We want to add a window cleaning robot to our home range. It's for people in flats with tall panes they can't safely reach from outside, framed and frameless. You set it on upright glass with one hand, it sprays and wipes the pane by itself, and you lift it off again. We'd sell about 30,000 a year, built for us by a contract manufacturer. I need the factory cost near $60 without the adapter, so please don't spend money on tooling twice.

It should stay under 280 mm square, 100 mm high and 1.6 kg, and carry another 0.2 kg of water, wet cloth and hanging cord. A square metre in two minutes is fine. It should wipe to within 5 mm of a frame, corners included, and stop by itself at the edge of a frameless pane. It carries at least 40 ml of water and wets the glass ahead of it whichever way it's driving. The cloth comes off for washing, and losing a millimetre of thickness over its life mustn't spoil the grip.

It uses our 24 V, 3 A adapter, which has a 5.5 x 2.5 mm barrel plug with an M8 locking collar. If the mains fails, it must hold its place for 20 minutes and sound an alarm. There's also our 6 mm safety rope: a fall caught by it jerks the robot with 570 N, and nothing may let go. People will pull it off the glass while it's still switched on, so allow for 150 N on the handle. It gets wet and sits in the sun, and it has to pass IEC 60335-1.

## Design

**What holds it up**

At the limits of the brief the robot weighs 1.8 kg with its load, so 18 N pull it down the pane. Dragging a wet cloth adds perhaps 10 N. I need about 28 N of grip on wet glass, all the time, while moving.

Magnets need a second half outside, which is the side the owner can't reach. Walking suction cups stop at every step, and two minutes a square metre means 42 mm/s without a pause on lanes 200 mm apart. A fan that empties a shallow room under the body tolerates leaks past a cloth and lets the robot roll. I choose a closed 70 mm impeller at 20,000 rpm. Its tip runs at 73 m/s, and about half of ρu² gives 3.3 kPa, an estimate still to be tested. On 0.04 m² that presses with 132 N.

Rotating cloth discs could drive as well as wipe, but then the wiping surface must also grip. I separate the jobs: two rubber tracks drive and steer, and a cloth ring round them seals and wipes. Tracks outside the cloth would keep it well short of the frame on two sides, so they stand inside the vacuum room, 150 mm apart, under airtight tunnels.

**A cloth that can't steal the grip**

With a rigidly mounted cloth, a thick one lifts the belts and a worn one leaks. So the cloth's plate floats 1.2 mm each way on eight springs, with a rubber lip behind it. Each spring presses with 1.7 N at a rate of 0.16 N/mm, so the full float changes their 13.6 N by only 1.5 N. Taking off about 15 N for springs and lip and 7 N for the edge probes leaves 110 N on the belts. Holding 28 N then needs a friction of 0.25.

**Driving, and not rolling back**

Each wheel carries half of the 28 N at the belt's pitch radius of 18.3 mm, or 0.26 N m. Turning on the spot scrubs the belts sideways, and I estimate 0.58 N m for that. A brushed 24 V motor, rated 8 mN m at 7,500 rpm, is held at 6,400 rpm, so I need about 200:1.

When the mains fails, the tracks must hold without current. A spur gearbox would need a brake; a worm needs none. One worm stage with a single start would take 200 teeth, a 100 mm wheel at module 0.5, as high as the whole robot may be. So a worm turns a 40-tooth wheel, and a planetary stage of 12, 18 and 48 teeth gives another 5:1. At 40% efficiency the wheel gets 8 mN m x 200 x 0.4 = 0.64 N m. The worm's lead angle is 4.8 degrees, so it holds while friction in the mesh stays above about 0.08.

A 683 ball bearing takes the worm's thrust both ways, and the motor floats 0.25 mm in its slot. Wheels and worm wheel run plain on 3 mm steel axles, and the planets on the carrier's pins. The belts are T5 with steel cords: 23 teeth at 32 rpm make 61 mm/s. The two modules are identical and stand turned half round, so one set of moulds makes both. That and the brushed motors serve the cost aim.

**The fan's air and current**

The air is wet, so it leaves through a shut spiral and a chimney to 27 slots under the handle, away from boards and pack. On glass I expect the fan to draw 1.2 A. With both tracks at their 0.59 A limits and the sprays on, the adapter gives 2.5 A. The fan alone can take 2.9 A while air leaks in; then the controller makes the tracks wait.

On the pack, fan and logic take about 2.1 A. An 850 mAh pack nominally lasts 24 minutes, but only 19 once it's worn to 80%, so I take 1,000 mAh, nominally 29. Fan and tank hem the pack in, so its four cells are stacked 30 mm high. The fan motor turns 1,900 rpm a volt, so four cells still reach full speed.

**Edges and water**

Each corner has a sprung probe with a magnet under a Hall switch. Past an edge it drops 4 mm, and its 30 degree cone lets it ride back. At full drop the edge is still 4.8 mm outside the vacuum window. At 61 mm/s that leaves 79 ms to stop.

A 25 ml tank stands under each wing, with a felt wick and a perforated piezo disc, so no pump is needed. The discs spray 20 degrees toward the glass, one ahead and one behind.

**Hand, rope and plug**

Fingers get 25 mm under the grip. Half of that comes from a well 12 mm deep in the deck; without it the handle would stand 101 mm high, over the limit. A closed hollow grip won't leave a mould, so two covers go over a ribbed frame. Four screws from below share 150 N, 38 N each.

Socket and rope pin sit in a bay in the lower side, with 10 mm behind the pin for the 6 mm rope. The pin is 5 mm stainless wire. With supports 22.6 mm apart, 570 N bends it to about 260 MPa, which cold-headed 304 should carry; 4 mm would see twice that. The bay's roof and floor are 3.4 mm thick there, and three ribs of the top shell hook in front of an upstand on the bay to share the jerk. Holes in the bay's back wall let the alarm out.

**Making and closing it**

At 30,000 a year the housings are injection moulded, with 1 degree of draft, 0.6 on fine ribs and bores. The chassis is flame-rated PC-ABS because it carries socket and pack, and so are the battery clamp, fan housing, tanks and top shell, which surround the pack. Track housings are plain PC-ABS, the handle's covers ABS, wheels and most gears acetal, and carrier and impeller glass-filled. The worm wheel is moulded with a plain rim, then reamed and hobbed, since helical teeth wouldn't leave a mould by a straight pull. Worms are turned from brass, motor plates stamped, rope pins headed; plugs and seal are pressed in moulds, and cloth, wick and gaskets die-cut. Probes and pad plate share one spring.

Nearly everything drops into the chassis from above: fan, tracks, board, pack, tanks. Leads run above the floor, so none pierces the vacuum wall. Only the button's lead joins shell and chassis, with a loop that lets the shell stand 120 mm off. For service the cloth peels away, and the eight shell screws are reached through holes in the plate.

**Check against the brief**

- Size: met as drawn, 245 x 245 x 89 mm against 280 x 280 x 100.
- Mass: estimated at 1.44 kg against 1.6, to be weighed.
- Grip with the 0.2 kg load: to be tested on wet, dirty glass.
- Pace: not shown yet. Straight lanes take 82 s a square metre, and four lane changes at 7 s make it 110 s of the 120. Backing off the frame to turn comes on top, so it has to be timed.
- Turning: 0.58 N m against a rated 0.6 is thin. The driver allows 1 N m for short spells. A turn's torque and the motors' heat must be measured before release; if they're too high, the motors must grow.
- Wiping to the frame: met along three sides, at 1.5 mm of the 5 allowed. Open along the lower one, where cord and rope leave the bay: it is 20.5 mm deep and hides an angled plug, but a straight one may stand out. I have to ask the buyer which the adapter has, then test it. Beside a frame more than about 30 mm deep the 6 mm rope would hold the cloth up to 7.5 mm off, a miss unless the shell gets a groove for it. Missed in the corners, where the probes push the cloth back 27 mm. The cloth has to run on round the outside of the probes, so body and cloth must widen; by how much, within the 280 mm, and what that adds to the mass and to the effort of turning have to be worked out.
- Frameless edges: to be tested, above all the stopping time.
- Water: met for volume, 50 ml against 40. The discs aim 70 mm ahead of the shell both ways; how wide they wet the glass is to be tested.
- Cloth: met. It peels off for washing, and 1.2 mm of float takes up the wear.
- Adapter: its plug fits; the current is to be tested.
- Mains failure: 20 minutes to be tested on aged packs, the worm's hold when warm and greased, and the alarm over the fan's noise. Worn to 80%, 1,000 mAh should last 23 minutes at 2.1 A.
- Rope and handle pull: to be tested.
- Water and sun: to be tested, above all the colours of shell and handle. Plain ABS also turns brittle in the sun, so the handle's covers need a UV-stabilised grade or ASA.
- IEC 60335-1: to be tested. In plain ABS the battery clamp and top shell might fail it, and so might the fan housing and tanks, which flank the pack. Round a lithium pack I don't leave that open: all of them are moulded in the chassis's flame-rated PC-ABS, which costs more.
- $60: not costed; parts, moulds and assembly must be priced before release. Shared track moulds, brushed motors, plain bearings and the common spring serve it.

The model that follows still has the notched cloth. I hold back its release for that, because the new cloth resizes the largest moulds.

design.py (build123d, millimetres) builds the pieces and their assembly, and ends with product, the parts list, where each made piece names the folder of its shop programs. Its other words: bodies: what moves as one, the first standing still; joins: how the copies of a body hold; joints: a tree, each at 0 in the pose drawn; holds_by: the pair that keeps a setting, or hand, or load; lifted: off the floor for this move; flexible: thin and springy; stops: copies that meet at the end of a range; couples: gears, screws, belts and cables; rolls: how it runs on the floor; springs: their two ends; cables: drawn only; order: each copy with the way it comes from, and how far; show: about six seconds of the product at work; along: threaded on before the wire is fixed; bends: pressed aside as the other moves; yearly: how many are made in a year; spec: the ratings, loads, sizes and flows of such a product; drives: what moves each axis; tools: tool points with their payload. Part 1 of 3:

FILE: design.py
import functools
import math

from build123d import *


# Mouldings and their screws
WALL, THIN, RIB = 2, 1.6, 1.2
DRAFT, FINE = 1, 0.6  # degrees; fine on ribs and in bores
GAP = 0.2  # between mouldings that only lie side by side
BIG, SMALL = 2.9, 2.2  # thread-forming screws
PILOT = {BIG: 2.3, SMALL: 1.75}
CLEAR = {BIG: 3.2, SMALL: 2.5}
BOSS = {BIG: 6.4, SMALL: 5}
HEAD = {BIG: (5.5, 2.4), SMALL: (4.2, 1.8)}
RECESS = {BIG: 6.4, SMALL: 5}
PILOT_DEPTH = {BIG: 9, SMALL: 7}
BOARD_HOLE = {BIG: 3.2, SMALL: 2.7}
BOARD_CORNER, LEAD_IN = 2, 0.3
WASHER_HEAD = (8, 0.6)  # of the small screws that hold the pad plate and the fan

# Tactile switch under the button
TACT_W = 6  # body, both ways
TACT_H = 5  # height of the button's top over the board
TACT_HB = 3.5  # height of the body over the board
TACT_BUTTON = 3.5  # button diameter
TACT_PY = 4.5  # terminals apart along y
TACT_LEG = 0.7  # terminal width
TACT_SPAN = 9  # width over the terminals

# Grommets that the fan stands on
RUBBER_GROMMET_HOLE = 6  # hole in the panel
RUBBER_GROMMET_T = 1.5  # panel thickness
RUBBER_GROMMET_BORE = 4  # bore, for the fan's post
RUBBER_GROMMET_OD = 9  # flange diameter
RUBBER_GROMMET_F = 1.5  # flange thickness, each side
RUBBER_GROMMET_H = 4.5  # height over all
RUBBER_GROMMET_SKIN = 0  # skin that closes the bore at the outer face, 0 if open

# Shell
BODY, CORNER = 245, 8
SEAM_Z, WING_Z, DECK_Z = 14, 52, 65  # heights above the glass
DECK_X, DECK_Y = 63.5, 106.7
FLANK_X, WING_Y = 81, 115.6  # where the hollow flank and the end bevel meet the wing
EDGE_R = 1.2
WELL_X, WELL_Y, WELL_SIDE_R, WELL_CORNER_R = 54.5, 67, 300, 26
WELL_Z, WELL_BOWL_R = 53, 16
VENT, VENT_PITCH, VENT_ROWS, VENT_XS = (12, 2.4), 5.5, 9, (-16, 0, 16)  # exhaust slots under the handle
OVAL_X, OVAL, OVAL_GAP = 99, (24, 47), 0.3
SHELL_SCREWS = [(sx * x, sy * y) for x, y in ((112, 66), (84, 112)) for sx in (1, -1) for sy in (1, -1)]
SHELL_BOSS_Z = 40
SKIRT_RIBS_X, SKIRT_RIBS_Y = (-71, -48, 48, 71), (-80, -22, 22, 80)
DECK_FORK_X, DECK_FORK_H = -32, 6  # takes the pull off the button's lead

# Handle and button
HANDLE_L, HANDLE_W, HANDLE_SIDE_R, HANDLE_CORNER = 204.4, 63.6, 1000, 9
NOTCH_W, NOTCH_D = 21, 2.5
HANDLE_Z, CROWN_R, SHOULDER_R, TOE_H = 89, 800, 90, 2
HANDLE_SEAM_Y, CREASE_Y, CREASE_R, HANDLE_EDGE_R = 54, 93, 1.5, 1
ARCH_Z, ARCH_R, ARCH_KNEE_Y, ARCH_FOOT_Y = 78, 600, 40, 60  # the grip's underside
HANDLE_SCREWS = [(sx * 18.5, sy * 83) for sx in (1, -1) for sy in (1, -1)]
GRIP_SCREWS, GRIP_SCREW_Z = [(17, 34), (-17, 34)], 79.2
GRIP_RIBS_X = (-24, -8, 8, 24)
LEAD_SLOT, LEAD_SLOT_Y = (15, 6), 85  # way for the button's lead
BUTTON_Y, BEZEL_D, CAP_D, BEZEL_SINK = 72, 25.6, 21, 0.7
BUTTON_BOARD, BUTTON_BOARD_Z, BUTTON_SCREW_X = (44, 15, 1.2), 72, 18.5
BEZEL_Z = BUTTON_BOARD_Z + BUTTON_BOARD[2]
CAP_TRAVEL, CAP_PLAY, CAP_SKIRT = 0.25, 0.1, 1.2  # to the click; over the lugs; under the skirt, which stays clear of the board when the cap tips
CAP_LUG, CAP_LUG_ANGLES = (4, 1.6), (55, 125, 225, 315)  # uneven, so that the cap fits one way only

# Tanks, plugs and nozzles
RECESS_OVAL, PLUG_W, PLUG_T = (17.6, 41), 15.8, 2.2
PLUG_HEEL_Y, TAB_ROOT_Y, TAB_NECK, TAB_TIP = -19.4, 6.6, (5.4, 11), (3.8, 17.1)
FILLER_Y, DIMPLE_D = 4.6, 9.4
FILLER_D, FILLER_L, BEAD, PLUG_VENT = 11, 4, 0.4, 0.6
TETHER_Y, TETHER_D, BARB_D, TAIL = -12, 4, 6.6, (2.4, 9)
TANK, TANK_R, TANK_Z, TANK_RIM_Z, TANK_SCREW_Y = (26, 52), 4, 16.5, 41, 31  # 25 ml to the neck
WELD_RIDGE = (0.6, 0.35)  # energy director
LID_Z = WING_Z - 2.5  # floor of the oval recess
NOZZLE_X, NOZZLE_Z, NOZZLE_TILT = 11.8, 29.7, 20  # the socket's floor, from the tank's middle; the spray meets the glass 70 mm ahead of the shell
NOZZLE_SCREW_Y, EAR_T, NOZZLE_MOUTH, MOUTH_Z = 14, 1.9, 13, 26
DISC_D, DISC_T, SOLDER_R, SOLDER_H = 16, 0.7, 6.7, 0.9
RING_D, RING_BORE, RING_LIP, RING_SET, LEAD_NOTCH = 18.2, 12, 1.5, 1.2, 4.5  # the disc's boot, its lips free and clamped
SOCKET_D, SOCKET_DEPTH, SEAT_FLARE, PORT_D, NOZZLE_PILOT = 23, 3.8, NOZZLE_TILT + DRAFT, 9, 5.5
WICK_X, WICK_T, WICK_W, WICK_TIP_X, WICK_RIB_Y, WICK_REACH = 9, 5, 4, 13.8, 21, 9.2  # its tip is drawn 0.8 into the disc
NOZZLE = Location((NOZZLE_X, 0, NOZZLE_Z), (0, 90 + NOZZLE_TILT, 0))  # z runs along the spray
SOCKET_MOUTH = Location((NOZZLE * Pos(0, 0, SOCKET_DEPTH)).position, (0, 90, 0))  # z runs level, along the screws

# Chassis, pad plate and pad
FLOOR_Z, LEDGE_Z = 3, SEAM_Z - WALL  # undersides
FLOOR_TOP = FLOOR_Z + WALL
TUB, TUB_R = (187, 187), 16  # the low floor inside the pad
LIP_H = 4
FLOOR_RIB_H, FLOOR_RIBS_X, FLOOR_RIBS_Y, RING_RIB_GAP = 7, (-49, 48, 66), (-39, -21, 0, 21, 39), 4.4
BAY_W, BAY_H, BAY_BACK_Y = 84, 22, -102  # room for a finger on each side of the plug's collar; an angled plug and the rope's knot stay inside the outline
BAY_Z, BAY_TOP = SEAM_Z + BAY_H / 2, SEAM_Z + BAY_H + WALL
SOUND_HOLE, SOUND_HOLES = 3, [(x, BAY_Z + z) for x in (27, 32, 37) for z in (-7.5, -2.5, 2.5, 7.5)]  # for the buzzer, in the bay, where no rain gets
JACK_X, JACK_THREAD, JACK_FLAT, JACK_NOSE, JACK_BODY, JACK_NUT = 16, 8, 3.4, 9, (11, 7), (11, 2.4)  # barrel 5.5 x 2.5 with locking thread
ROPE_PIN, ROPE_PIN_AT, ROPE_PIN_HEAD, ROPE_PIN_KNURL = 5, (-24, -114.5), (8, 2), 5.3  # 10 mm behind it pass a 6 mm rope or a snap hook
ROPE_CLIP = (4, 9, 0.7)  # E-clip DIN 6799 4: groove, outside, thickness
ROPE_SEAT = (28, 20, 1.2)  # the bay's roof and floor are thicker round the pin: width at the wall, width on top, height
UPSTAND, HOOK_RIBS_X, HOOK_GAP, HOOK_LEAD_IN = (38, 5), (-40, -30, -8), 0.4, 0.8  # ribs of the shell hook in front of an upstand on the bay, and share the rope's jerk
PAD, PAD_R, PAD_NOTCH_D = 242, 4, 24
PAD_T, PAD_SEAT_Z, PAD_FLOAT = 5, 4.5, 1.2  # the plate floats on springs, so cloth from 3.3 to 5.7 thick in use is pressed alike
WINDOW, WINDOW_R = (TUB[0] + 2, TUB[1] + 2), TUB_R + 1
TAPE, TAPE_OFF = (120, 10, 2.5), 17.5  # hook-and-loop strips, mated, and their middle from the window
PLATE_Z, LAND_W, PLATE_LIP_W = PAD_SEAT_Z + TAPE[2], 11.5, 3  # the cloth seals on the land round the window
PLATE_TOP, TROUGH_Z = PLATE_Z + WALL, PAD_SEAT_Z + WALL
PAD_PINS = [(sx * x, sy * y) for x, y in ((112, 46), (58, 112)) for sx in (1, -1) for sy in (1, -1)]
PAD_PIN_D, PAD_GUIDE_D, PAD_GUIDE_TOP = 4.6, 5.6, 23.5  # the play takes up the shrinkage of both mouldings
SEAL_FOOT, SEAL_LIP, SEAL_LEAN, SEAL_H = (2, 1), 0.8, 40, 7  # its lip is drawn free, 1.5 into the ledge
FORK_Y = 97.6
LEAD_FORKS = [(x, s * FORK_Y) for x in (-64, 64) for s in (1, -1)] + [(0, FORK_Y)]

# Edge probes
PROBE_XY, PROBE_DROP, PROBE_RISE = 107.5, 4, 1.5
PROBES = [(sx * PROBE_XY, sy * PROBE_XY) for sy in (1, -1) for sx in (1, -1)]
FOOT_D, FOOT_H, FOOT_TIP_R, FOOT_RAMP, FOOT_CORE, ROD_D, ROD_TOP = 18, 10.5, 1, 30, (2, 8), 4.6, 31.5
SPRING_D, SPRING_WIRE, SPRING_COILS, SPRING_FREE, SPRING_L, SPRING_Z = 7, 0.45, 8, 22.5, 12, 3.2  # the pad plate has the same springs
SPRING_TOP = SPRING_Z + SPRING_L
GUIDE_TOP, MAGNET = 22, (3, 3)
CLIP_GROOVE, CLIP_D, CLIP_T = 3.2, 7, 0.6  # E-clip DIN 6799 3.2
PROBE_BOARD, PROBE_BOARD_T, PROBE_SCREW, HALL_X = (26, 22), 1.6, (-3, 7.5), 9
PROBE_BOARD_Z = ROD_TOP + 3.6  # the Hall switch under it sees 50 mT on glass and 7 mT past an edge

# Track modules: x along the track toward the drive wheel, which is at 0, y up, z along the axles toward the robot's middle
TRACK_Y, WHEELBASE, AXLE_Z, AXLE_D = 75, 80, 20, 3
BELT_W, BELT_PITCH, WHEEL_TEETH, BELT_TOOTH, TREAD = 18, 5, 23, (2.65, 1.8, 1.2), (1, 0.5)  # T5 tooth form
PITCH_R = WHEEL_TEETH * BELT_PITCH / 2 / math.pi
RIM_R, RIM_CROWN = PITCH_R - 0.425, 0.5  # T5 pulley; degrees from its middle to each edge
RIM_BORE_R, RIM_Z, FLANGE_R, FLANGE_T, HUB_D, SPOKES = 15, 9.3, 19, 1.2, 7, 6
HOOD_R, HOOD_T, HOOD_Z, HOOD_FOOT = 21.2, 2.4, 11, -14
SIDE_Z = HOOD_Z + WALL
HOOD_SCREWS = [(-27, 0), (27 - WHEELBASE, 0)]
LUG_X, LUG_Y, LUG_T, LUG_Z = 28.5, -4, 2.5, 6.5
TRACK_GASKET_T, TRACK_GASKET_W = 1.5, 28.2
TIE_Z, TIE_RECESS = 18, 1.2  # a screw from below ties the floor to the middle of each tunnel
DRIVE_AXLE_L, IDLER_AXLE_L, AXLE_START = 50, 30, -16
BLOCK_X, BLOCK_W, BLOCK_TOP, TENSION_Z, TAKE_UP = (-11, 3.5), 6.4, 18.2, 15.6, 1  # two screws draw the idler's blocks back until each run of the belt has 20 N
RUN, SEAT = 0.25, 0.1  # play of what runs on the steel axles, and of the blind seats that trap them
SQUARE, SHANK_END, JOURNAL_D, CARRIER_D, DRIVE_HUB_D = 6.3, 1.2, 9.4, 21, 11.6
MODULE, PRESSURE, BACKLASH, PLANET_BACKLASH, SHIFT = 0.5, 20, 0.05, 0.03, 0.2  # sun and ring are shifted
SUN, PLANET, RING, WORM_WHEEL, PLANETS = 12, 18, 48, 40, 3  # teeth
STAGE = 1 + RING / SUN
ORBIT_R = MODULE * ((SUN + PLANET) / 2 + SHIFT)
PLANET_Z, PLANET_W, RING_TOP = SIDE_Z + 2.3, 5, 20.5
SEPARATOR_D, SEPARATOR_T, SUN_HUB_D = 25, 1, 7.6
WORM_D, WORM_L, WORM_COLLAR, WORM_WHEEL_W, WORM_WHEEL_BORE = 6, 11, (4.6, 4), 4, 3.1
WORM_LEAD = math.pi * MODULE
WORM_Y, WORM_Z = (MODULE * WORM_WHEEL + WORM_D) / 2, 27.3
GEARBOX_R, GEARBOX_END_X, GEARBOX_TOP_Y, CAP_Z, SPIGOT_H = 14.4, 10, 19, WORM_Z + 4, 2
TOOTH_LEAD_IN = 0.5
BEARING, BEARING_RINGS, BEARING_X = (3, 7, 3), (4.3, 4.6), GEARBOX_END_X  # ball bearing 683, which takes the worm's thrust both ways
WORM_CLIP, WORM_END_X, BEARING_ROOM = (1.9, 4.5, 0.5), 14.6, 5.8  # E-clip DIN 6799 1.9
MOTOR_D, MOTOR_L, MOTOR_X, MOTOR_SHAFT, MOTOR_BOSS, MOTOR_HOLES, MOTOR_SCREW, MOTOR_TAPPED = 27.7, 37.8, -16, (2.3, 12), (10, 2), 16, 2.5, 4  # 385 can
MOTOR_PLATE_T, MOTOR_FLOAT, MOTOR_BOX_X, MOTOR_BOX_R, ENCODER_X = 1, 0.25, (-63.6, -9.5), 15.75, -56
ENCODER_SOCKET = (6, 10.5, 13.8, 5.6)  # from and to beside the shaft, width, height
COVER_SCREWS = [(19.8, WORM_Y), (-22, -5.7), (-66.5, 19)]

# Suction fan
IMPELLER_D, EYE_D, BLADES, BLADE_T, BLADE_SWEEP = 70, 32.6, 9, 1.2, 55
NECK_Z, SHROUD_Z, BLADE_Z, BACK_Z, DISC_WALL, HUB_Z = 6, 7.6, 8.4, 13.4, 1.4, 9
WELD_SHEAR, BALANCE_RIM = 0.2, (67, 2, 1)  # a side, on the blades' tips; outside, width and height of the rim that balancing trims
INLET_D, INLET_LIP_Z, GRILLE_HOLE, GRILLE_PITCH = 29, 8, 3, 4.15
VOLUTE, ROOF_Z = ((1, 38), (-2, 41)), 16  # centre and radius of the spiral's two half turns
CHIMNEY_X, CHIMNEY_Y, CHIMNEY_R = (VOLUTE[1][0] - VOLUTE[1][1], 25), 25, 6  # leads the wet air past the motor to the slots
CHIMNEY_GASKET_T, CHIMNEY_Z = 3, WELL_Z - WALL - 2
FAN_GASKET_BORE, FAN_GASKET_T = 72, 2
FAN_SCREWS = [(sx * 38, sy * 33) for sx in (1, -1) for sy in (1, -1)]
GROMMET_Z, GROMMET_SET = ROOF_Z + (THIN + RUBBER_GROMMET_T) / 2, 0.3  # the screw squeezes it until its head lands on the post
FAN_SEAT_Z, FAN_POST_Z = GROMMET_Z + RUBBER_GROMMET_F - RUBBER_GROMMET_H, GROMMET_Z + RUBBER_GROMMET_F - GROMMET_SET
FAN_FLANGE, FAN_FLANGE_Z, FAN_PCD, FAN_TUBE_D, FAN_BELL, FAN_SHAFT_D, FAN_FLAT, FAN_FLAT_L = (48, 1.5), 22.5, 42, 12, (34, 28.5, 41.5), 4, 1.5, 2.5
FAN_THREAD = (HUB_Z + 0.5 - FAN_FLANGE_Z, HUB_Z - 3 - FAN_FLANGE_Z)  # M3, from and to
FAN_MOTOR_SCREWS = [(FAN_PCD / 2 * math.cos(math.radians(a)), FAN_PCD / 2 * math.sin(math.radians(a))) for a in (0, 120, 240)]
FAN_OUTLET, FAN_LEAD_Y, FAN_LEAD_Z = (15, -15, 5), -12, 46.8  # the lead leaves the driver's potting, and the chimney by a notch

# Battery and main board
BATTERY, BATTERY_X, BATTERY_PAD, BATTERY_PAD_T, BATTERY_PAD_SET = (31, 56, 30), -66.5, (24, 48), 2, 1.4  # four pouch cells 703048
BATTERY_Z = FLOOR_TOP + BATTERY_PAD_SET
CLAMP_Z, CLAMP_W, CLAMP_SCREW_Y = BATTERY_Z + BATTERY[2] + BATTERY_PAD_SET, 26, 35.5
SPRAY_FORK_Y = 29  # on the clamp, for the far spray's lead
BOARD, BOARD_AT, BOARD_Z = (52, 98, 1.6), (57, -9), 27
BOARD_SCREWS = [(35, -50), (76, -50), (76, 36), (48, 36)]
LEFT_ROW, RIGHT_ROW = 35.5, 79  # the sockets' rows
SOCKETS = {"supply": (47, -52), "battery": (LEFT_ROW, -18), "fan": (LEFT_ROW, 0), "motor A": (LEFT_ROW, 29), "motor B": (LEFT_ROW, -35), "spray A": (RIGHT_ROW, 0), "spray B": (LEFT_ROW, 17),
           "probe 1": (RIGHT_ROW, 26), "probe 2": (RIGHT_ROW, 16), "probe 3": (RIGHT_ROW, -40), "probe 4": (RIGHT_ROW, -30), "button": (62, 35.5)}
PROBE_SOCKET_X, BUTTON_SOCKET_Y = -9.2, 3.5  # on their boards
TUBE, TUBE_AT, TUBE_Z, TUBE_SQUEEZE = (5, 8), (57, -10), 11, 0.7  # from the chamber to the pressure sensor

UP = (Align.CENTER, Align.CENTER, Align.MIN)
DOWN = (Align.CENTER, Align.CENTER, Align.MAX)
CUT = Mode.SUBTRACT


def lean(height, draft=DRAFT):
    return abs(height) * math.tan(math.radians(draft))


def polar(r, angle):
    return r * math.cos(math.radians(angle)), r * math.sin(math.radians(angle))


def plan(width, length, r=0, spots=((0, 0),)):
    """Rectangles, with round corners if r is given."""
    with BuildSketch() as outline:
        with Locations(*spots):
            RectangleRounded(width, length, r) if r else Rectangle(width, length)
    return outline.sketch


def span(x0, x1, y0, y1, r=0):
    return plan(x1 - x0, y1 - y0, r, [((x0 + x1) / 2, (y0 + y1) / 2)])


def oval(width, length, spots=((0, 0),)):
    """Slots with round ends, along the longer size."""
    with BuildSketch() as outline:
        with Locations(*spots):
            SlotOverall(max(width, length), min(width, length), rotation=90 * (length > width))
    return outline.sketch


def pull(outline, z0, z1, draft=DRAFT, mode=Mode.ADD):
    """Extrudes an outline from z0 to z1; it narrows toward z1 by the draft."""
    faces = [face.moved(Location((0, 0, z0))) for face in outline.faces()]
    extrude(faces, abs(z1 - z0), dir=(0, 0, math.copysign(1, z1 - z0)), taper=draft, mode=mode)


def rounds(spots, d, z0, z1, draft=DRAFT, mode=Mode.ADD):
    """Round bosses or cores from z0 to z1, d across at z1 and wider toward z0 by the draft."""
    with Locations(*[Location((x, y, z0), (180 * (z1 < z0), 0, 0)) for x, y in spots]):
        if draft:
            Cone(d / 2 + lean(z1 - z0, draft), d / 2, abs(z1 - z0), align=UP, mode=mode)
        else:
            Cylinder(d / 2, abs(z1 - z0), align=UP, mode=mode)


def bores(spots, d, z0, z1):
    """Straight holes from z0 to z1, with a lead-in at z0."""
    rounds(spots, d, z0, z1, 0, CUT)
    rounds(spots, d, z0, z0 + math.copysign(LEAD_IN, z1 - z0), 45, CUT)


def pilots(spots, screw, z0, z1):
    """Cored holes for thread-forming screws, which enter at z0."""
    rounds(spots, PILOT[screw] - 2 * lean(z1 - z0, FINE), z0, z1, FINE, CUT)
    rounds(spots, PILOT[screw] - 0.1, z0, z0 + math.copysign(LEAD_IN, z1 - z0), 45, CUT)


def side_pilot(depth):
    """The core of a small screw's pilot that lies across the pull, from z = 0."""
    with BuildPart() as core:
        rounds([(0, 0)], PILOT[SMALL] - 2 * lean(depth, FINE), 0, depth, FINE)
        rounds([(0, 0)], PILOT[SMALL] - 0.1, 0, LEAD_IN, 45)
    return core.part


def running_bore(z0, z1):
    """A bore that runs on a steel axle; it is cored from both ends, and narrowest in the middle."""
    for end in (z0, z1):
        rounds([(0, 0)], AXLE_D + RUN - 0.05, end, (z0 + z1) / 2, FINE, CUT)
        rounds([(0, 0)], AXLE_D + RUN, end, end + math.copysign(LEAD_IN, z0 + z1 - 2 * end), 45, CUT)


def fork(x, y, z0, z1):
    """Two prongs that grip a thin lead which runs along x."""
    pull(plan(4, RIB + 0.4, spots=[(x, y + s * 1.7) for s in (1, -1)]), z0, z1)


def posts(spots, screw, floor, top):
    """Screw posts that stand on a floor; tall ones are cored from below, and the floor stays airtight."""
    cored = top - floor > PILOT_DEPTH[screw] + 5
    rounds(spots, BOSS[screw], floor, top, 1.5 if cored else DRAFT)
    pilots(spots, screw, top, top - PILOT_DEPTH[screw] if cored else floor)
    if cored:
        rounds(spots, BOSS[screw] - 2.4, floor - WALL, top - PILOT_DEPTH[screw] - THIN, DRAFT, CUT)


# ---------------------------------------------------------------- shell

def well_outline(grow):
    """Plan of the finger well: two long arcs, four corner arcs and straight ends."""
    with BuildSketch() as outline:
        for side in (1, -1):
            with Locations(Location((side * (WELL_X - WELL_SIDE_R), 0), 90)):
                Circle(WELL_SIDE_R + grow, mode=Mode.ADD if side > 0 else Mode.INTERSECT)
        Rectangle(BODY, 2 * (WELL_Y + grow), mode=Mode.INTERSECT)
        fillet(outline.vertices(), WELL_CORNER_R + grow)
    return outline.sketch


@functools.cache
def shell_body(inset=0):
    """The shell's outer form, or the room that lies inset inside it."""
    rise, run = DECK_Z - WING_Z, FLANK_X - DECK_X
    flank_r = (run ** 2 + rise ** 2) / 2 / rise
    slope = rise / (WING_Y - DECK_Y)
    bevel_y = DECK_Y - inset * math.hypot(1, slope) / slope
    bulge = WELL_BOWL_R - math.sqrt(WELL_BOWL_R ** 2 - (WELL_BOWL_R - DECK_Z + WELL_Z) ** 2)
    with BuildPart() as bowl:
        pull(well_outline(bulge + inset), WELL_Z - inset, HANDLE_Z, 0)
        fillet(bowl.edges().group_by(Axis.Z)[0], WELL_BOWL_R + inset)
    with BuildPart() as body:
        pull(plan(BODY - 2 * inset, BODY - 2 * inset, CORNER - inset), SEAM_Z, DECK_Z - inset)
        with BuildSketch(Plane.XZ):  # wings with hollow flanks
            with Locations((FLANK_X, WING_Z + flank_r)):
                Circle(flank_r + inset)
                Rectangle(BODY / 2, 2 * (flank_r + inset), align=(Align.MIN, Align.CENTER))
            mirror(about=Plane.YZ)
        extrude(amount=BODY, both=True, mode=CUT)
        with BuildSketch(Plane.YZ):  # one flat bevel across each end
            Polygon((bevel_y + 40 / slope, DECK_Z - 40), (BODY, DECK_Z + 10), (bevel_y - 10 / slope, DECK_Z + 10), align=None)
            mirror(about=Plane.YZ)
        extrude(amount=BODY, both=True, mode=CUT)
        add(bowl.part, mode=CUT)
        if not inset:
            fillet(body.faces().sort_by(Axis.Z)[-1].inner_wires()[0].edges(), EDGE_R)
            along = body.edges().filter_by(Axis.Y)
            fillet([e for e in along if abs(e.center().Z - DECK_Z) < 0.01 and abs(e.center().X) > WELL_X + 3 or abs(e.center().Z - WING_Z) < 0.01 and abs(e.center().X) > OVAL_X], EDGE_R)
    return body.part


def chimney_outline(grow):
    return span(CHIMNEY_X[0] - grow, CHIMNEY_X[1] + grow, -CHIMNEY_Y - grow, CHIMNEY_Y + grow, CHIMNEY_R + grow)


UPSTAND_Y = BAY_BACK_Y - lean(BAY_TOP - SEAM_Z, FINE)  # its front; its back runs on from the bay's


def make_top_shell():
    under_wing, under_deck, ovals = WING_Z - WALL, DECK_Z - WALL, [(OVAL_X, 0), (-OVAL_X, 0)]
    hook_y, hook_z, throat_z = UPSTAND_Y - HOOK_GAP, BAY_TOP + HOOK_GAP, BAY_TOP + UPSTAND[1] + 1
    with BuildPart() as hooks:  # they run from the bay to the well's bowl, over the track
        with BuildSketch(Plane.YZ):
            Polygon((-BODY / 2, hook_z), (hook_y - HOOK_LEAD_IN, hook_z), (hook_y, hook_z + HOOK_LEAD_IN), (hook_y + lean(UPSTAND[1], FINE), throat_z),
                    (WELL_CORNER_R - WELL_Y, WELL_Z + 1), (WELL_CORNER_R - WELL_Y, DECK_Z), (-BODY / 2, DECK_Z), align=None)
        extrude(amount=BODY / 2, both=True)
        pull(plan(RIB + 0.3, BODY, spots=[(x, 0) for x in HOOK_RIBS_X]), DECK_Z, BAY_TOP, 0.5, Mode.INTERSECT)
    with BuildPart() as ribs:  # they stiffen the skirt and stop short of the chassis lip
        pull(plan(RIB + 0.4, 8, spots=[(x, s * (BODY / 2 - 3)) for x in SKIRT_RIBS_X for s in (1, -1)]), DECK_Z, SEAM_Z + LIP_H + 8, 0.5)
        pull(plan(8, RIB + 0.2, spots=[(s * (BODY / 2 - 3), y) for y in SKIRT_RIBS_Y for s in (1, -1)]), WING_Z, SEAM_Z + LIP_H + 8, 0.5)
        pull(chimney_outline(2.7), WELL_Z + 3, WELL_Z - WALL, 0)  # a flat seat for the chimney's gasket
        add(hooks.part)
        add(shell_body(WALL / 2), mode=Mode.INTERSECT)
    with BuildPart() as shell:
        add(shell_body())
        add(shell_body(WALL), mode=CUT)
        add(ribs.part)
        rounds(SHELL_SCREWS, BOSS[BIG], under_wing, SHELL_BOSS_Z)
        pilots(SHELL_SCREWS, BIG, SHELL_BOSS_Z, under_wing)
        pull(oval(OVAL[0] + 2 * OVAL_GAP, OVAL[1] + 2 * OVAL_GAP, ovals), under_wing, WING_Z, 0, CUT)
        pull(oval(OVAL[0] + 2 * OVAL_GAP + 1.6, OVAL[1] + 2 * OVAL_GAP + 1.6, ovals), under_wing, under_wing + 0.8, 45, CUT)  # finds the tanks' collars
        vents = [(x, (k - VENT_ROWS // 2) * VENT_PITCH) for x in VENT_XS for k in range(VENT_ROWS)]
        pull(oval(*VENT, vents), WELL_Z - WALL, WELL_Z, 0, CUT)
        rounds(HANDLE_SCREWS, CLEAR[BIG], under_deck, DECK_Z, 0, CUT)
        pull(oval(*LEAD_SLOT, [(0, LEAD_SLOT_Y)]), under_deck, DECK_Z, 0, CUT)
        fork(DECK_FORK_X, LEAD_SLOT_Y, under_deck, under_deck - DECK_FORK_H)
        with BuildSketch(Plane.XZ.offset(BODY / 2 - 4)):  # notch round the supply bay
            low, high = BAY_W / 2 + WALL + 0.5, BAY_H + WALL + GAP
            Polygon((-low, SEAM_Z), (low, SEAM_Z), (low - lean(high), SEAM_Z + high), (lean(high) - low, SEAM_Z + high), align=None)
        extrude(amount=5, mode=CUT)
        with Locations(*[Location((s * (BODY / 2 - 3), 0, MOUTH_Z), (0, s * 90, 0)) for s in (1, -1)]):  # spray mouths
            Cone(NOZZLE_MOUTH / 2 - 0.3, NOZZLE_MOUTH / 2 + 1.3, 4, align=UP, mode=CUT)
    return shell.part


# ---------------------------------------------------------------- handle

def handle_top(y, inset=0):
    """Height of the handle's back: a long crown that runs into two shoulders."""
    y, turn = abs(y), math.asin(HANDLE_SEAM_Y / CROWN_R)
    if y <= HANDLE_SEAM_Y:
        return HANDLE_Z - CROWN_R + math.sqrt((CROWN_R - inset) ** 2 - y * y)
    cy, cz = (CROWN_R - SHOULDER_R) * math.sin(turn), HANDLE_Z - CROWN_R + (CROWN_R - SHOULDER_R) * math.cos(turn)
    return cz + math.sqrt((SHOULDER_R - inset) ** 2 - (y - cy) ** 2)


@functools.cache
def under_back(inset=0):
    """All that lies under the handle's back."""
    crease, toe = Vector(CREASE_Y, handle_top(CREASE_Y)), Vector(HANDLE_L / 2, DECK_Z + TOE_H)
    far = toe + (toe - crease)
    on_back = lambda *ys: [(y, handle_top(y)) for y in ys]
    with BuildPart() as body:
        with BuildSketch(Plane.YZ) as profile:
            with BuildLine():
                ThreePointArc(*on_back(-HANDLE_SEAM_Y, 0, HANDLE_SEAM_Y))
                for s in (1, -1):
                    ThreePointArc(*on_back(s * HANDLE_SEAM_Y, s * BUTTON_Y, s * CREASE_Y))
                    Polyline((s * crease.X, crease.Y), (s * far.X, far.Y), (s * far.X, 0))
                Line((-far.X, 0), (far.X, 0))
            make_face()
            if inset:
                offset(amount=-inset, kind=Kind.INTERSECTION)
            else:
                fillet([v for v in profile.vertices() if abs(abs(v.X) - CREASE_Y) < 0.01], CREASE_R)
        extrude(amount=HANDLE_W, both=True)
    return body.part


@functools.cache
def under_arch(grow=0):
    """All that lies under the handle: the finger gap and the deck."""
    knee = (ARCH_KNEE_Y, ARCH_Z - ARCH_R + math.sqrt(ARCH_R ** 2 - ARCH_KNEE_Y ** 2))
    with BuildPart() as body:
        with BuildSketch(Plane.YZ):
            with BuildLine():
                crown = ThreePointArc((-knee[0], knee[1]), (0, ARCH_Z), knee)
                for s in (1, -1):
                    TangentArc((s * knee[0], knee[1]), (s * ARCH_FOOT_Y, DECK_Z), tangent=(crown % (s > 0)) * s)
                    Polyline((s * ARCH_FOOT_Y, DECK_Z), (s * BODY, DECK_Z), (s * BODY, 0))
                Line((-BODY, 0), (BODY, 0))
            make_face()
            if grow:
                offset(amount=grow, kind=Kind.INTERSECTION)
        extrude(amount=2 * HANDLE_W, both=True)
    return body.part


def handle_outline(inset):
    """Plan of the handle: bowed sides, round corners and a notch in each end."""
    with BuildSketch() as outline:
        for side in (1, -1):
            with Locations(Location((side * (HANDLE_W / 2 - HANDLE_SIDE_R), 0), 90)):
                Circle(HANDLE_SIDE_R - inset, mode=Mode.ADD if side > 0 else Mode.INTERSECT)
        Rectangle(BODY, HANDLE_L - 2 * inset, mode=Mode.INTERSECT)
        fillet(outline.vertices(), HANDLE_CORNER - inset)
        if inset:
            with Locations((0, HANDLE_L / 2), (0, -HANDLE_L / 2)):
                RectangleRounded(NOTCH_W + 2 * inset, 2 * (NOTCH_D + inset), 1 + inset / 2, mode=CUT)
    return outline.sketch


@functools.cache
def handle_body(inset=0):
    """The handle's outer form down to the deck, or the room that lies inset inside it."""
    with BuildPart() as body:
        pull(handle_outline(inset), DECK_Z, HANDLE_Z + 1)
        add(under_back(inset), mode=Mode.INTERSECT)
        if not inset:
            back = [f for f in body.faces() if f.normal_at().Z > 0.3]
            fillet(Shell(back).edges().filter_by(lambda e: sum(e in f.edges() for f in back) == 1), HANDLE_EDGE_R)
            pull(plan(NOTCH_W + 1, 4 * NOTCH_D, 1.5, [(0, s * (HANDLE_L / 2 + NOTCH_D - 0.15)) for s in (1, -1)]), DECK_Z + 9, DECK_Z - 1, 2, CUT)
    return body.part


def handle_cover(side):
    """The handle's skin on one side of the seam, with the bosses that its foot is screwed by."""
    feet = [p for p in HANDLE_SCREWS if p[1] * side > 0]
    with BuildPart() as bosses:
        rounds(feet, BOSS[BIG], HANDLE_Z, DECK_Z + WALL, FINE)
        if side > 0:
            rounds([(s * BUTTON_SCREW_X, BUTTON_Y) for s in (1, -1)], BOSS[SMALL], HANDLE_Z, BEZEL_Z + WALL, FINE)
        else:
            rounds(GRIP_SCREWS, BOSS[SMALL], HANDLE_Z, GRIP_SCREW_Z + THIN, FINE)
        add(handle_body(WALL / 2), mode=Mode.INTERSECT)
    with BuildPart() as cover:
        add(handle_body())
        add(handle_body(WALL), mode=CUT)
        add(under_arch(), mode=CUT)
        split(bisect_by=Plane((0, HANDLE_SEAM_Y + side * 0.05, ARCH_Z - 6), z_dir=(0, side, -lean(1, FINE))))
        add(bosses.part)
        pilots(feet, BIG, DECK_Z + WALL, handle_top(feet[0][1]) - 2.5)
    return cover.part


def make_long_cover():
    with BuildPart() as cover:
        add(handle_cover(-1))
        pilots(GRIP_SCREWS, SMALL, GRIP_SCREW_Z + THIN, handle_top(GRIP_SCREWS[0][1]) - 1.8)
    return cover.part


def make_short_cover():
    with BuildPart() as cover:
        add(handle_cover(1))
        rounds([(0, BUTTON_Y)], BEZEL_D + GAP, BEZEL_Z, HANDLE_Z, 0, CUT)
        pilots([(s * BUTTON_SCREW_X, BUTTON_Y) for s in (1, -1)], SMALL, BEZEL_Z + WALL, handle_top(BUTTON_Y) - 2)
    return cover.part


def make_handle_frame():
    """The ribbed underside of the grip and its two feet; it lies between the covers' skirts."""
    with BuildPart() as ribs:
        pull(plan(RIB + 0.3, 2 * ARCH_FOOT_Y - 6, spots=[(x, -8) for x in GRIP_RIBS_X]), DECK_Z, HANDLE_Z, 0.5)
        rounds(GRIP_SCREWS, RECESS[SMALL] + 2 * THIN, DECK_Z, GRIP_SCREW_Z + THIN)
    with BuildPart() as frame:
        add(under_arch(WALL))
        add(ribs.part)
        add(handle_body(WALL + GAP), mode=Mode.INTERSECT)
        add(under_arch(), mode=CUT)
        rounds(GRIP_SCREWS, RECESS[SMALL], DECK_Z + 8, GRIP_SCREW_Z, DRAFT, CUT)
        rounds(GRIP_SCREWS, CLEAR[SMALL], GRIP_SCREW_Z, GRIP_SCREW_Z + THIN, 0, CUT)
        rounds(HANDLE_SCREWS, CLEAR[BIG], DECK_Z, DECK_Z + WALL, 0, CUT)
        pull(oval(*LEAD_SLOT, [(0, LEAD_SLOT_Y)]), DECK_Z, DECK_Z + WALL, 0, CUT)
    return frame.part


def button_back(inset):
    """The handle's back as seen from the button's origin, which lies on its board."""
    return under_back(inset).moved(Location((0, -BUTTON_Y, -BEZEL_Z)))


def lug_spokes(width, reach):
    with BuildSketch() as spokes:
        with Locations(*[Rot(0, 0, a) * Pos(reach, 0) for a in CAP_LUG_ANGLES]):
            Rectangle(4, width, align=(Align.MAX, Align.CENTER))
    return spokes.sketch


def make_button_bezel():
    ears, high = [(s * BUTTON_SCREW_X, 0) for s in (1, -1)], HANDLE_Z - BEZEL_Z
    with BuildPart() as bezel:
        pull(oval(2 * BUTTON_SCREW_X + 6.4, 6.4), 0, WALL, 0)
        rounds([(0, 0)], BEZEL_D - 2 * lean(high, FINE), 0, high, FINE)
        add(button_back(BEZEL_SINK), mode=Mode.INTERSECT)
        rounds([(0, 0)], CAP_D + GAP, 0, high, FINE, CUT)
        pull(lug_spokes(CAP_LUG[0] + 0.4, BEZEL_D / 2 + 0.6), 0, CAP_SKIRT + CAP_LUG[1] + CAP_PLAY, 0, CUT)  # pressed aside, the cap pivots on its far lugs here
        rounds(ears, CLEAR[SMALL], 0, WALL, 0, CUT)
    return bezel.part


def make_button_cap():
    foot, high = CAP_SKIRT, HANDLE_Z - BEZEL_Z
    with BuildPart() as room:
        rounds([(0, 0)], CAP_D - 3.2, foot, high, FINE)
        add(button_back(THIN), mode=Mode.INTERSECT)
        rounds([(0, 0)], 3, high, TACT_H, FINE, CUT)  # leaves the stem
    with BuildPart() as cap:
        rounds([(0, 0)], CAP_D - GAP, foot, high, FINE)
        add(button_back(0), mode=Mode.INTERSECT)
        fillet(cap.faces().sort_by(Axis.Z)[-1].edges(), 0.8)
        pull(lug_spokes(CAP_LUG[0], BEZEL_D / 2 - 0.5), foot, foot + CAP_LUG[1], 0)
        add(room.part, mode=CUT)
    return cap.part


# ---------------------------------------------------------------- tanks and nozzles

def make_tank_lid():
    """Welded on the tank; its oval collar shows through the wing and holds the plug."""
    wall, ceiling, (ridge_w, ridge_h) = THIN + 1.1, LID_Z - THIN, WELD_RIDGE
    with BuildPart() as ridge:  # the energy director, which melts into the tank's rim
        for inset, ends, mode in (((THIN - ridge_w) / 2, (TANK_RIM_Z, TANK_RIM_Z - ridge_h), Mode.ADD), (THIN / 2 + ridge_w / 2 - lean(ridge_h, 35), (TANK_RIM_Z - ridge_h, TANK_RIM_Z), CUT)):
            pull(plan(TANK[0] - 2 * inset, TANK[1] - 2 * inset, TANK_R - inset), *ends, 35, mode)
    with BuildPart() as lid:
        pull(plan(*TANK, TANK_R), TANK_RIM_Z, LID_Z)
        add(ridge.part)
        pull(plan(TANK[0] - 2 * THIN - GAP, TANK[1] - 2 * THIN - GAP, TANK_R - THIN), TANK_RIM_Z, TANK_RIM_Z - 1.5, 0)  # tongue
        pull(plan(TANK[0] - 2 * wall, TANK[1] - 2 * wall, TANK_R - wall), TANK_RIM_Z - 1.5, ceiling, FINE, CUT)
        pull(oval(*OVAL), LID_Z, WING_Z)
        pull(oval(*RECESS_OVAL), WING_Z, LID_Z, DRAFT, CUT)
        fillet(lid.edges().group_by(Axis.Z)[-1], 0.4)
        rounds([(0, FILLER_Y)], FILLER_D + 2.6, ceiling, LID_Z - FILLER_L)
        rounds([(0, FILLER_Y)], FILLER_D - 0.05, LID_Z, LID_Z - FILLER_L, DRAFT, CUT)
        rounds([(0, FILLER_Y)], FILLER_D, LID_Z, LID_Z - LEAD_IN, 45, CUT)
        pull(plan(2 * WICK_REACH, RIB + 0.5, spots=[(0, s * WICK_RIB_Y) for s in (1, -1)]), ceiling, NOZZLE_Z + WICK_T / 2, FINE)  # two ribs hold the wick down
        rounds([(0, TETHER_Y)], TETHER_D + 2.6, ceiling, LID_Z - FILLER_L)
        rounds([(0, TETHER_Y)], TETHER_D - 0.05, LID_Z, LID_Z - FILLER_L, DRAFT, CUT)
    return lid.part


def make_plug():
    """A flap with a finger tab, a dimpled stopper and a stud that tethers it."""
    half = PLUG_W / 2
    with BuildPart() as plug:
        with BuildSketch() as flap:
            with BuildLine():
                side = [(half, PLUG_HEEL_Y + half), (half, TAB_ROOT_Y), TAB_NECK, TAB_TIP]
                Polyline(*side, *[(-x, y) for x, y in side[::-1]])
                ThreePointArc((-half, PLUG_HEEL_Y + half), (0, PLUG_HEEL_Y), side[0])
            make_face()
            fillet([v for v in flap.vertices() if v.Y > 0], 3)
        extrude(amount=PLUG_T)
        fillet(plug.edges().group_by(Axis.Z)[-1], 0.5)
        for y, d, bead in ((FILLER_Y, FILLER_D + 0.5, BEAD), (TETHER_Y, TETHER_D + 0.4, (BARB_D - TETHER_D - 0.4) / 2)):
            rounds([(0, y)], d, 0, -FILLER_L - GAP, 0)
            rounds([(0, y)], d - 2 * bead, -FILLER_L - GAP, -FILLER_L - GAP - 2 * bead / lean(1, 30), 30)  # bead that catches under the lid
        rounds([(0, TETHER_Y)], TAIL[0] - 0.4, -FILLER_L, -FILLER_L - TAIL[1])  # the barb is pulled through by this tail
        rounds([(0, FILLER_Y)], PLUG_VENT, 0, -2 * FILLER_L, 0, CUT)  # lets air in as the tank empties; water's surface tension shuts it
        with Locations((0, FILLER_Y, PLUG_T + 0.5)):
            Sphere(math.hypot(DIMPLE_D / 2, 0.5), rotation=(90, 0, 0), mode=CUT)
    return plug.part


def outward(x, y=0, z=0):
    """A place whose z points along +x."""
    return Location((x, y, z), (0, 90, 0))


def lead_notch():
    """The way of the disc's leads, from their solder to beyond the socket."""
    return span(-SOCKET_D / 2 - 1, -RING_BORE / 2 + 0.8, -LEAD_NOTCH / 2, LEAD_NOTCH / 2)


def tank_room():
    """The water's room: a slope lies behind the disc's socket, a rib behind each of its screws, and two ribs carry the wick."""
    floor, wall_x = TANK_Z + THIN, TANK[0] / 2
    with BuildPart() as slope:
        pull(plan(wall_x, SOCKET_D, spots=[(wall_x - 2, 0)]), floor, TANK_RIM_Z)
        split(bisect_by=Plane(NOZZLE).offset(-THIN))
    with BuildPart() as room:
        pull(plan(TANK[0] - 2 * THIN, TANK[1] - 2 * THIN, TANK_R - THIN), TANK_RIM_Z, floor)
        fillet(room.edges().group_by(Axis.Z)[0], 0.8)
        add(slope.part, mode=CUT)
        pull(plan(2 * (wall_x - WICK_X) - GAP, BOSS[SMALL] - 0.4, spots=[(wall_x, s * NOZZLE_SCREW_Y) for s in (1, -1)]), floor, NOZZLE_Z + 3, DRAFT, CUT)
        pull(plan(2 * wall_x + 6, RIB + 0.2, spots=[(wall_x, s * WICK_RIB_Y) for s in (1, -1)]), floor, NOZZLE_Z - WICK_T / 2, DRAFT, CUT)
    return room.part


def make_tank():
    """Stands on two posts of the chassis by its ears; the socket in its outer wall holds the piezo disc, aimed at the glass. The socket flares, so that a level slide leaves it."""
    ears, bosses = ([(0, s * y) for s in (1, -1)] for y in (TANK_SCREW_Y, NOZZLE_SCREW_Y))
    with BuildPart() as socket:
        rounds([(0, 0)], SOCKET_D, -8, 4, FINE)
        rounds(bosses, BOSS[SMALL], -4, 4)
        split(bisect_by=Plane(Location((0, 0, 0), (0, NOZZLE_TILT, 0))), keep=Keep.BOTTOM)
    with BuildPart() as seat:
        rounds([(0, 0)], RING_D, SOCKET_DEPTH + 1, 0, SEAT_FLARE)
        rounds([(0, 0)], SOCKET_D - GAP, SOCKET_DEPTH + 2, SOCKET_DEPTH, SEAT_FLARE)  # room for the retainer
        pull(lead_notch(), SOCKET_DEPTH + 1, RING_SET + DISC_T, 0)
    with BuildPart() as holes:
        rounds([(SOCKET_MOUTH.position.Z - NOZZLE_Z, 0)], PORT_D - GAP, 0, -8)
        rounds(bosses, PILOT[SMALL] - 2 * lean(NOZZLE_PILOT, FINE), 2, -NOZZLE_PILOT, FINE)
    with BuildPart() as tank:
        pull(plan(*TANK, TANK_R), TANK_RIM_Z, TANK_Z)
        fillet(tank.edges().group_by(Axis.Z)[0], 2.4)
        pull(oval(8, 2 * TANK_SCREW_Y + 8), TANK_RIM_Z, TANK_RIM_Z - WALL, 0)
        rounds(ears, CLEAR[BIG], TANK_RIM_Z, TANK_RIM_Z - WALL, 0, CUT)
        with Locations(SOCKET_MOUTH):
            add(socket.part)
            add(holes.part, mode=CUT)
        with Locations(NOZZLE):
            add(seat.part, mode=CUT)
        add(tank_room(), mode=CUT)
    return tank.part


def make_nozzle_retainer():
    """Clamps the disc's boot, whose lips it squeezes by a fifth; z = 0 lies on the socket's mouth. Its ears slope, for level screws."""
    spigot, spout = SOCKET_DEPTH - DISC_T - 2 * RING_SET, THIN + 0.8
    with BuildPart() as retainer:
        pull(oval(6.4, 10, [(0, s * (NOZZLE_SCREW_Y - 1.8)) for s in (1, -1)]), 0, 2 * EAR_T)
        split(bisect_by=Plane(Location((0, 0, 0), (0, -NOZZLE_TILT, 0))).offset(EAR_T), keep=Keep.BOTTOM)
        rounds([(0, 0)], SOCKET_D - 0.6, 0, THIN, 0)
        rounds([(0, 0)], RING_D + 2 * lean(SOCKET_DEPTH - spigot, SEAT_FLARE) - GAP, 0, -spigot, SEAT_FLARE)
        pull(lead_notch(), -spigot, 0, 0, CUT)
        rounds([(0, 0)], NOZZLE_MOUTH + 1.6, THIN, spout)
        rounds([(0, 0)], PORT_D, 2 * EAR_T, -spigot, 20, CUT)
        pull(oval(CLEAR[SMALL] + 0.9, CLEAR[SMALL], [(-lean(EAR_T, NOZZLE_TILT) / 2, s * NOZZLE_SCREW_Y) for s in (1, -1)]), 0, 2 * EAR_T, 0, CUT)
    return retainer.part


def wick_outline():
    """A U that reaches every corner of the tank, whichever is lowest; its legs bear on the inner wall and press its tongue on the disc."""
    back, side = THIN + 0.3 - TANK[0] / 2, TANK[1] / 2 - THIN - 0.7
    with BuildSketch() as outline:
        add(span(back, WICK_X, -side, side))
        add(span(back, WICK_X - WICK_W, WICK_W - side, side - WICK_W), mode=CUT)
        add(span(WICK_X, WICK_TIP_X, -WICK_T / 2, WICK_T / 2))
        fillet(outline.vertices(), 1.5)
    return outline.sketch


def make_wick():
    with BuildPart() as wick:
        pull(wick_outline(), 0, WICK_T, 0)
    return wick.part


# ---------------------------------------------------------------- chassis and pad

def probe_board_place(x, y):
    """The board over the probe at x, y; its own x runs toward the robot's end."""
    side = math.copysign(1, y)
    return Location((x, side * (PROBE_XY - HALL_X), PROBE_BOARD_Z), (0, 0, side * 90))


PROBE_SCREWS = [(x + s * PROBE_SCREW[1], math.copysign(PROBE_XY - HALL_X + PROBE_SCREW[0], y)) for x, y in PROBES for s in (1, -1)]
LUG_SCREWS = [(sx * (WHEELBASE / 2 + LUG_X), sy * TRACK_Y + s * LUG_Z) for sy in (1, -1) for sx in (1, -1) for s in (1, -1)]
CLAMP_SCREWS = [(BATTERY_X, s * CLAMP_SCREW_Y) for s in (1, -1)]
TANK_SCREWS = [(sx * OVAL_X, sy * TANK_SCREW_Y) for sx in (1, -1) for sy in (1, -1)]
TIE_SCREWS = [(0, s * (TRACK_Y - TIE_Z)) for s in (1, -1)]
TRACK_SLOT = (WHEELBASE + 2 * HOOD_R - 4, 2 * HOOD_Z)
WELL_D = RECESS[BIG] + 0.6

def make_chassis():
    """An airtight tray: a low floor inside the pad, and a ledge round it that carries the shell."""
    lip, mouth = BODY - 2 * WALL - 2 * GAP, BAY_H - 0.2
    with BuildPart() as rim:
        pull(plan(lip, lip, CORNER - WALL), SEAM_Z, SEAM_Z + LIP_H, 2)
        pull(plan(lip - 2.8, lip - 2.8, CORNER - WALL - 1.4), SEAM_Z + LIP_H, SEAM_Z, DRAFT, CUT)
    with BuildPart() as ribs:
        pull(plan(RIB + 0.3, 2 * FLOOR_RIBS_Y[-1], spots=[(x, 0) for x in FLOOR_RIBS_X]), FLOOR_TOP, FLOOR_TOP + FLOOR_RIB_H)
        pull(plan(TUB[0] - WALL, RIB + 0.3, spots=[(0, y) for y in FLOOR_RIBS_Y]), FLOOR_TOP, FLOOR_TOP + FLOOR_RIB_H)
        volute(RING_RIB_GAP + RIB + 0.2, FLOOR_TOP, FLOOR_TOP + FLOOR_RIB_H)  # a ring joins the ribs round the fan
        volute(RING_RIB_GAP, FLOOR_TOP + FLOOR_RIB_H, FLOOR_TOP, CUT)
        pull(plan(BATTERY[0] + 4, BATTERY[1] + 4, 2, [(BATTERY_X, 0)]), FLOOR_TOP, FLOOR_TOP + 12)  # battery pocket
        pull(plan(BATTERY[0] + 0.6 + 2 * lean(12), BATTERY[1] + 0.6 + 2 * lean(12), 0.5, [(BATTERY_X, 0)]), FLOOR_TOP + 12, FLOOR_TOP, DRAFT, CUT)
    with BuildPart() as chassis:
        pull(plan(BODY, BODY, CORNER), SEAM_Z, LEDGE_Z, 5)
        pull(plan(*TUB, TUB_R), LEDGE_Z, FLOOR_Z, 3)
        fillet(chassis.edges().group_by(Axis.Z)[0], 2)
        pull(plan(TUB[0] - 2 * WALL, TUB[1] - 2 * WALL, TUB_R - WALL), SEAM_Z, FLOOR_TOP, 3, CUT)
        add(rim.part)
        add(ribs.part)
        pull(plan(*TRACK_SLOT, 3, [(0, TRACK_Y), (0, -TRACK_Y)]), FLOOR_Z, FLOOR_TOP, 0, CUT)
        # fan inlet: a lip that runs inside the impeller's eye, and a round grille
        rounds([(0, 0)], INLET_D + 2 * RIB, FLOOR_TOP, INLET_LIP_Z)
        rounds([(0, 0)], INLET_D, INLET_LIP_Z, FLOOR_TOP, DRAFT, CUT)
        rounds([(0, 0)] + [polar(k * GRILLE_PITCH, 60 * i / k) for k in (1, 2, 3) for i in range(6 * k)], GRILLE_HOLE, FLOOR_Z, FLOOR_TOP, 0, CUT)
        posts(LUG_SCREWS, BIG, FLOOR_TOP, AXLE_Z + LUG_Y)
        posts(TANK_SCREWS, BIG, SEAM_Z, TANK_RIM_Z - WALL)
        posts(BOARD_SCREWS, BIG, FLOOR_TOP, BOARD_Z)
        posts(CLAMP_SCREWS, BIG, FLOOR_TOP, CLAMP_Z)
        posts(PROBE_SCREWS, SMALL, SEAM_Z, PROBE_BOARD_Z)
        # shouldered posts for the fan's grommets
        rounds(FAN_SCREWS, RUBBER_GROMMET_OD - 2, FLOOR_TOP, FAN_SEAT_Z)
        rounds(FAN_SCREWS, 2 * SMALL, FAN_SEAT_Z, FAN_POST_Z, FINE)
        pilots(FAN_SCREWS, SMALL, FAN_POST_Z, FAN_POST_Z - PILOT_DEPTH[SMALL])
        rounds(FAN_SCREWS, RUBBER_GROMMET_OD - 5, FLOOR_Z, FAN_POST_Z - PILOT_DEPTH[SMALL] - THIN, DRAFT, CUT)
        # pads for the screws that tie the floor to the tunnels
        rounds(TIE_SCREWS, RECESS[SMALL] + 2.6, FLOOR_TOP, AXLE_Z + HOOD_FOOT, 0)
        rounds(TIE_SCREWS, RECESS[SMALL], FLOOR_Z, FLOOR_Z + TIE_RECESS, 0, CUT)
        rounds(TIE_SCREWS, CLEAR[SMALL], FLOOR_Z, AXLE_Z + HOOD_FOOT, 0, CUT)
        # spigot for the sensor tube
        rounds([TUBE_AT], TUBE[1], FLOOR_TOP, TUBE_Z)
        rounds([TUBE_AT], TUBE[0] + 0.2, TUBE_Z, TUBE_Z + 7, 1.5)
        rounds([TUBE_AT], 2.5, FLOOR_Z, TUBE_Z + 7, DRAFT, CUT)
        # wells for the shell's screws
        rounds(SHELL_SCREWS, WELL_D + 2 * THIN, SEAM_Z, SHELL_BOSS_Z)
        rounds(SHELL_SCREWS, WELL_D, LEDGE_Z, SHELL_BOSS_Z - WALL, DRAFT, CUT)
        rounds(SHELL_SCREWS, CLEAR[BIG], SHELL_BOSS_Z - WALL, SHELL_BOSS_Z, 0, CUT)
        # towers for the pad plate's springs and pins
        rounds(PAD_PINS, SPRING_D + 0.6 + 2 * THIN, SEAM_Z, PAD_GUIDE_TOP)
        rounds(PAD_PINS, SPRING_D + 0.6, LEDGE_Z, PLATE_TOP + SPRING_L, DRAFT, CUT)
        bores(PAD_PINS, PAD_GUIDE_D, PLATE_TOP + SPRING_L, PAD_GUIDE_TOP)
        # probe towers, bored in three steps: foot, spring, rod
        rounds(PROBES, FOOT_D + 3.4, LEDGE_Z, FLOOR_Z)
        rounds(PROBES, SPRING_D + 4.4, SEAM_Z, SPRING_TOP + WALL)
        rounds(PROBES, ROD_D + 3.6, SPRING_TOP + WALL, GUIDE_TOP)
        rounds(PROBES, FOOT_D + 0.3, FLOOR_Z, FOOT_H + PROBE_RISE, FINE, CUT)
        rounds(PROBES, SPRING_D + 0.6, FOOT_H, SPRING_TOP, DRAFT, CUT)
        bores(PROBES, ROD_D + 0.4, SPRING_TOP, GUIDE_TOP)
        # forks that hold the probes' leads
        for x, y in LEAD_FORKS:
            fork(x, y, SEAM_Z, SEAM_Z + 7)
        # bay for the supply socket and the rope pin
        pull(plan(BAY_W + 2 * WALL + 0.4, BODY / 2 + BAY_BACK_Y + WALL, spots=[(0, (BAY_BACK_Y + WALL - BODY / 2) / 2)]), SEAM_Z, BAY_TOP, FINE)
        pull(plan(UPSTAND[0], WALL, spots=[(ROPE_PIN_AT[0], UPSTAND_Y + WALL / 2)]), BAY_TOP, BAY_TOP + UPSTAND[1], FINE)
        with BuildSketch(Plane.XZ.offset(BODY / 2)):
            with Locations((0, BAY_Z)):
                RectangleRounded(BAY_W, mouth, 1)
            with Locations(Location((ROPE_PIN_AT[0], BAY_Z - mouth / 2)), Location((ROPE_PIN_AT[0], BAY_Z + mouth / 2), 180)):
                Polygon((-ROPE_SEAT[0] / 2, 0), (ROPE_SEAT[0] / 2, 0), (ROPE_SEAT[1] / 2, ROPE_SEAT[2]), (-ROPE_SEAT[1] / 2, ROPE_SEAT[2]), align=None, mode=CUT)
        extrude(amount=-(BODY / 2 + BAY_BACK_Y), taper=FINE, mode=CUT)
        with BuildSketch(Plane.XZ.offset(-BAY_BACK_Y)):
            with Locations((JACK_X, BAY_Z)):
                add(shaft_flat(JACK_THREAD + GAP, JACK_FLAT + GAP / 2))
            with Locations(*SOUND_HOLES):
                Circle(SOUND_HOLE / 2)
        extrude(amount=-WALL - 1, mode=CUT)
        rounds([ROPE_PIN_AT], ROPE_PIN + GAP, LEDGE_Z, BAY_TOP, 0, CUT)
    return chassis.part


def pad_outline(inset=0):
    """A square whose corners are notched for the probes."""
    notch = PAD - 2 * PROBE_XY + PAD_NOTCH_D + 2 * inset
    with BuildSketch() as outline:
        Rectangle(PAD - 2 * inset, PAD - 2 * inset)
        with Locations(*[(math.copysign(PAD / 2, x), math.copysign(PAD / 2, y)) for x, y in PROBES]):
            RectangleRounded(notch, notch, PAD_NOTCH_D / 2 + inset, mode=CUT)
        fillet([v for v in outline.vertices() if max(abs(v.X), abs(v.Y)) > PAD / 2 - inset - 0.01], PAD_R - inset)
    return outline.sketch


def window_outline(grow=0):
    return plan(WINDOW[0] + 2 * grow, WINDOW[1] + 2 * grow, WINDOW_R + grow)


def make_pad_plate():
    """Carries the cloth, and floats on eight pins. Its rims stop it at the ledge, and the screws in its pins the other way."""
    rim_z, pin_z = LEDGE_Z - PAD_FLOAT, PAD_GUIDE_TOP + PAD_FLOAT
    with BuildPart() as plate:
        pull(pad_outline(), PAD_SEAT_Z, rim_z)
        pull(pad_outline(THIN), rim_z, PLATE_TOP, 0, CUT)
        pull(pad_outline(PLATE_LIP_W) - window_outline(LAND_W), PAD_SEAT_Z, PLATE_Z, 0, CUT)  # room for the tapes
        pull(window_outline(LAND_W - WALL), PLATE_TOP, TROUGH_Z, 0, CUT)  # trough for the seal
        pull(window_outline(RIB + 0.2), TROUGH_Z, rim_z)
        pull(window_outline(0.1), rim_z, PAD_SEAT_Z, DRAFT, CUT)
        rounds(PAD_PINS, PAD_PIN_D, PLATE_TOP, pin_z, FINE)
        chamfer(plate.edges().group_by(Axis.Z)[-1], LEAD_IN)
        pilots(PAD_PINS, SMALL, pin_z, pin_z - PILOT_DEPTH[SMALL])
        rounds(PAD_PINS, PAD_PIN_D - 2.6, PLATE_Z, pin_z - PILOT_DEPTH[SMALL] - THIN, DRAFT, CUT)
        rounds([*SHELL_SCREWS, ROPE_PIN_AT], WELL_D + 0.6, PLATE_Z, PLATE_TOP, 0, CUT)  # the shell's screws are reached through the plate
    return plate.part


def make_pad():
    with BuildPart() as pad:
        pull(pad_outline() - window_outline(), 0, PAD_T, 0)
    return pad.part


def make_pad_seal():
    """A lip of 50 Shore A that leans outward, so that the outside air presses it on the ledge; by itself it presses with 2 N."""
    inner, (foot_w, foot_h), across = RIB + 0.3, SEAL_FOOT, SEAL_LIP / math.cos(math.radians(SEAL_LEAN))
    tip = inner + foot_w + lean(SEAL_H - foot_h, SEAL_LEAN)
    with BuildPart() as seal:
        pull(window_outline(tip), SEAL_H, foot_h, SEAL_LEAN)
        pull(window_outline(tip - across), SEAL_H, foot_h, SEAL_LEAN, CUT)
        pull(window_outline(inner + foot_w) - window_outline(inner), 0, foot_h, 0)
    return seal.part


def make_track_gasket():
    with BuildPart() as gasket:
        with BuildSketch():
            RectangleRounded(WHEELBASE + 2 * (HOOD_R + HOOD_T + 0.8), TRACK_GASKET_W, 1)
            RectangleRounded(*TRACK_SLOT, 3, mode=CUT)
        extrude(amount=TRACK_GASKET_T)
    return gasket.part


def make_probe():
    """A flat cone that rides back onto the glass from its full drop, hollowed for the spring, and a rod with a clip's groove and a pocket that grips the magnet."""
    clip_z, foot, rod, pocket, core = GUIDE_TOP + PROBE_DROP, FOOT_D / 2, ROD_D / 2, MAGNET[0] / 2 - 0.04, FOOT_CORE[0] / 2
    tip = Vector(polar(FOOT_TIP_R, FOOT_RAMP - 90)) + (core, FOOT_TIP_R)
    ramp_r, seat_z, spring_r, cup_r = foot - 0.1, ROD_TOP - MAGNET[1], SPRING_D / 2 + 0.15, foot - THIN
    with BuildPart() as probe:
        with BuildSketch(Plane.XZ):
            with BuildLine():
                RadiusArc((core, 0), tip, -FOOT_TIP_R)
                Polyline(tip, (ramp_r, tip.Y + lean(ramp_r - tip.X, FOOT_RAMP)), (foot, FOOT_H), (cup_r, FOOT_H), (cup_r - 0.1, SPRING_Z + lean(cup_r - spring_r, FOOT_RAMP)), (spring_r, SPRING_Z),
                         (rod + lean(clip_z - SPRING_Z, FINE), SPRING_Z), (rod, clip_z), (CLIP_GROOVE / 2, clip_z), (CLIP_GROOVE / 2, clip_z + CLIP_T + 0.1), (rod, clip_z + CLIP_T + 0.1),
                         (rod - lean(ROD_TOP - clip_z, FINE), ROD_TOP), (pocket, ROD_TOP), (pocket, seat_z), (0, seat_z), (0, FOOT_CORE[1]), (core - lean(FOOT_CORE[1], FINE), FOOT_CORE[1]), (core, 0))
            make_face()
        revolve(axis=Axis.Z)
        pull(plan(ROD_D, ROD_D / 2, spots=[(s * (ROD_D + THIN) / 2, 0) for s in (1, -1)]), FOOT_H + 0.5, clip_z - WALL, 0, CUT)  # two flutes leave an H
    return probe.part


def make_probe_spring():
    with BuildPart() as spring:
        Cylinder(SPRING_D / 2, SPRING_L, align=UP)
        Cylinder(SPRING_D / 2 - SPRING_WIRE, SPRING_L, align=UP, mode=CUT)
    return spring.part


ROPE_PIN_GRIP, ROPE_PIN_KNURL_L = BAY_H + 2 * WALL + 0.05, WALL + ROPE_SEAT[2]
ROPE_PIN_L, ROPE_PIN_GROOVE = ROPE_PIN_GRIP + 1.75, (ROPE_CLIP[0], ROPE_PIN_GRIP, ROPE_PIN_GRIP + ROPE_CLIP[2] + 0.05)
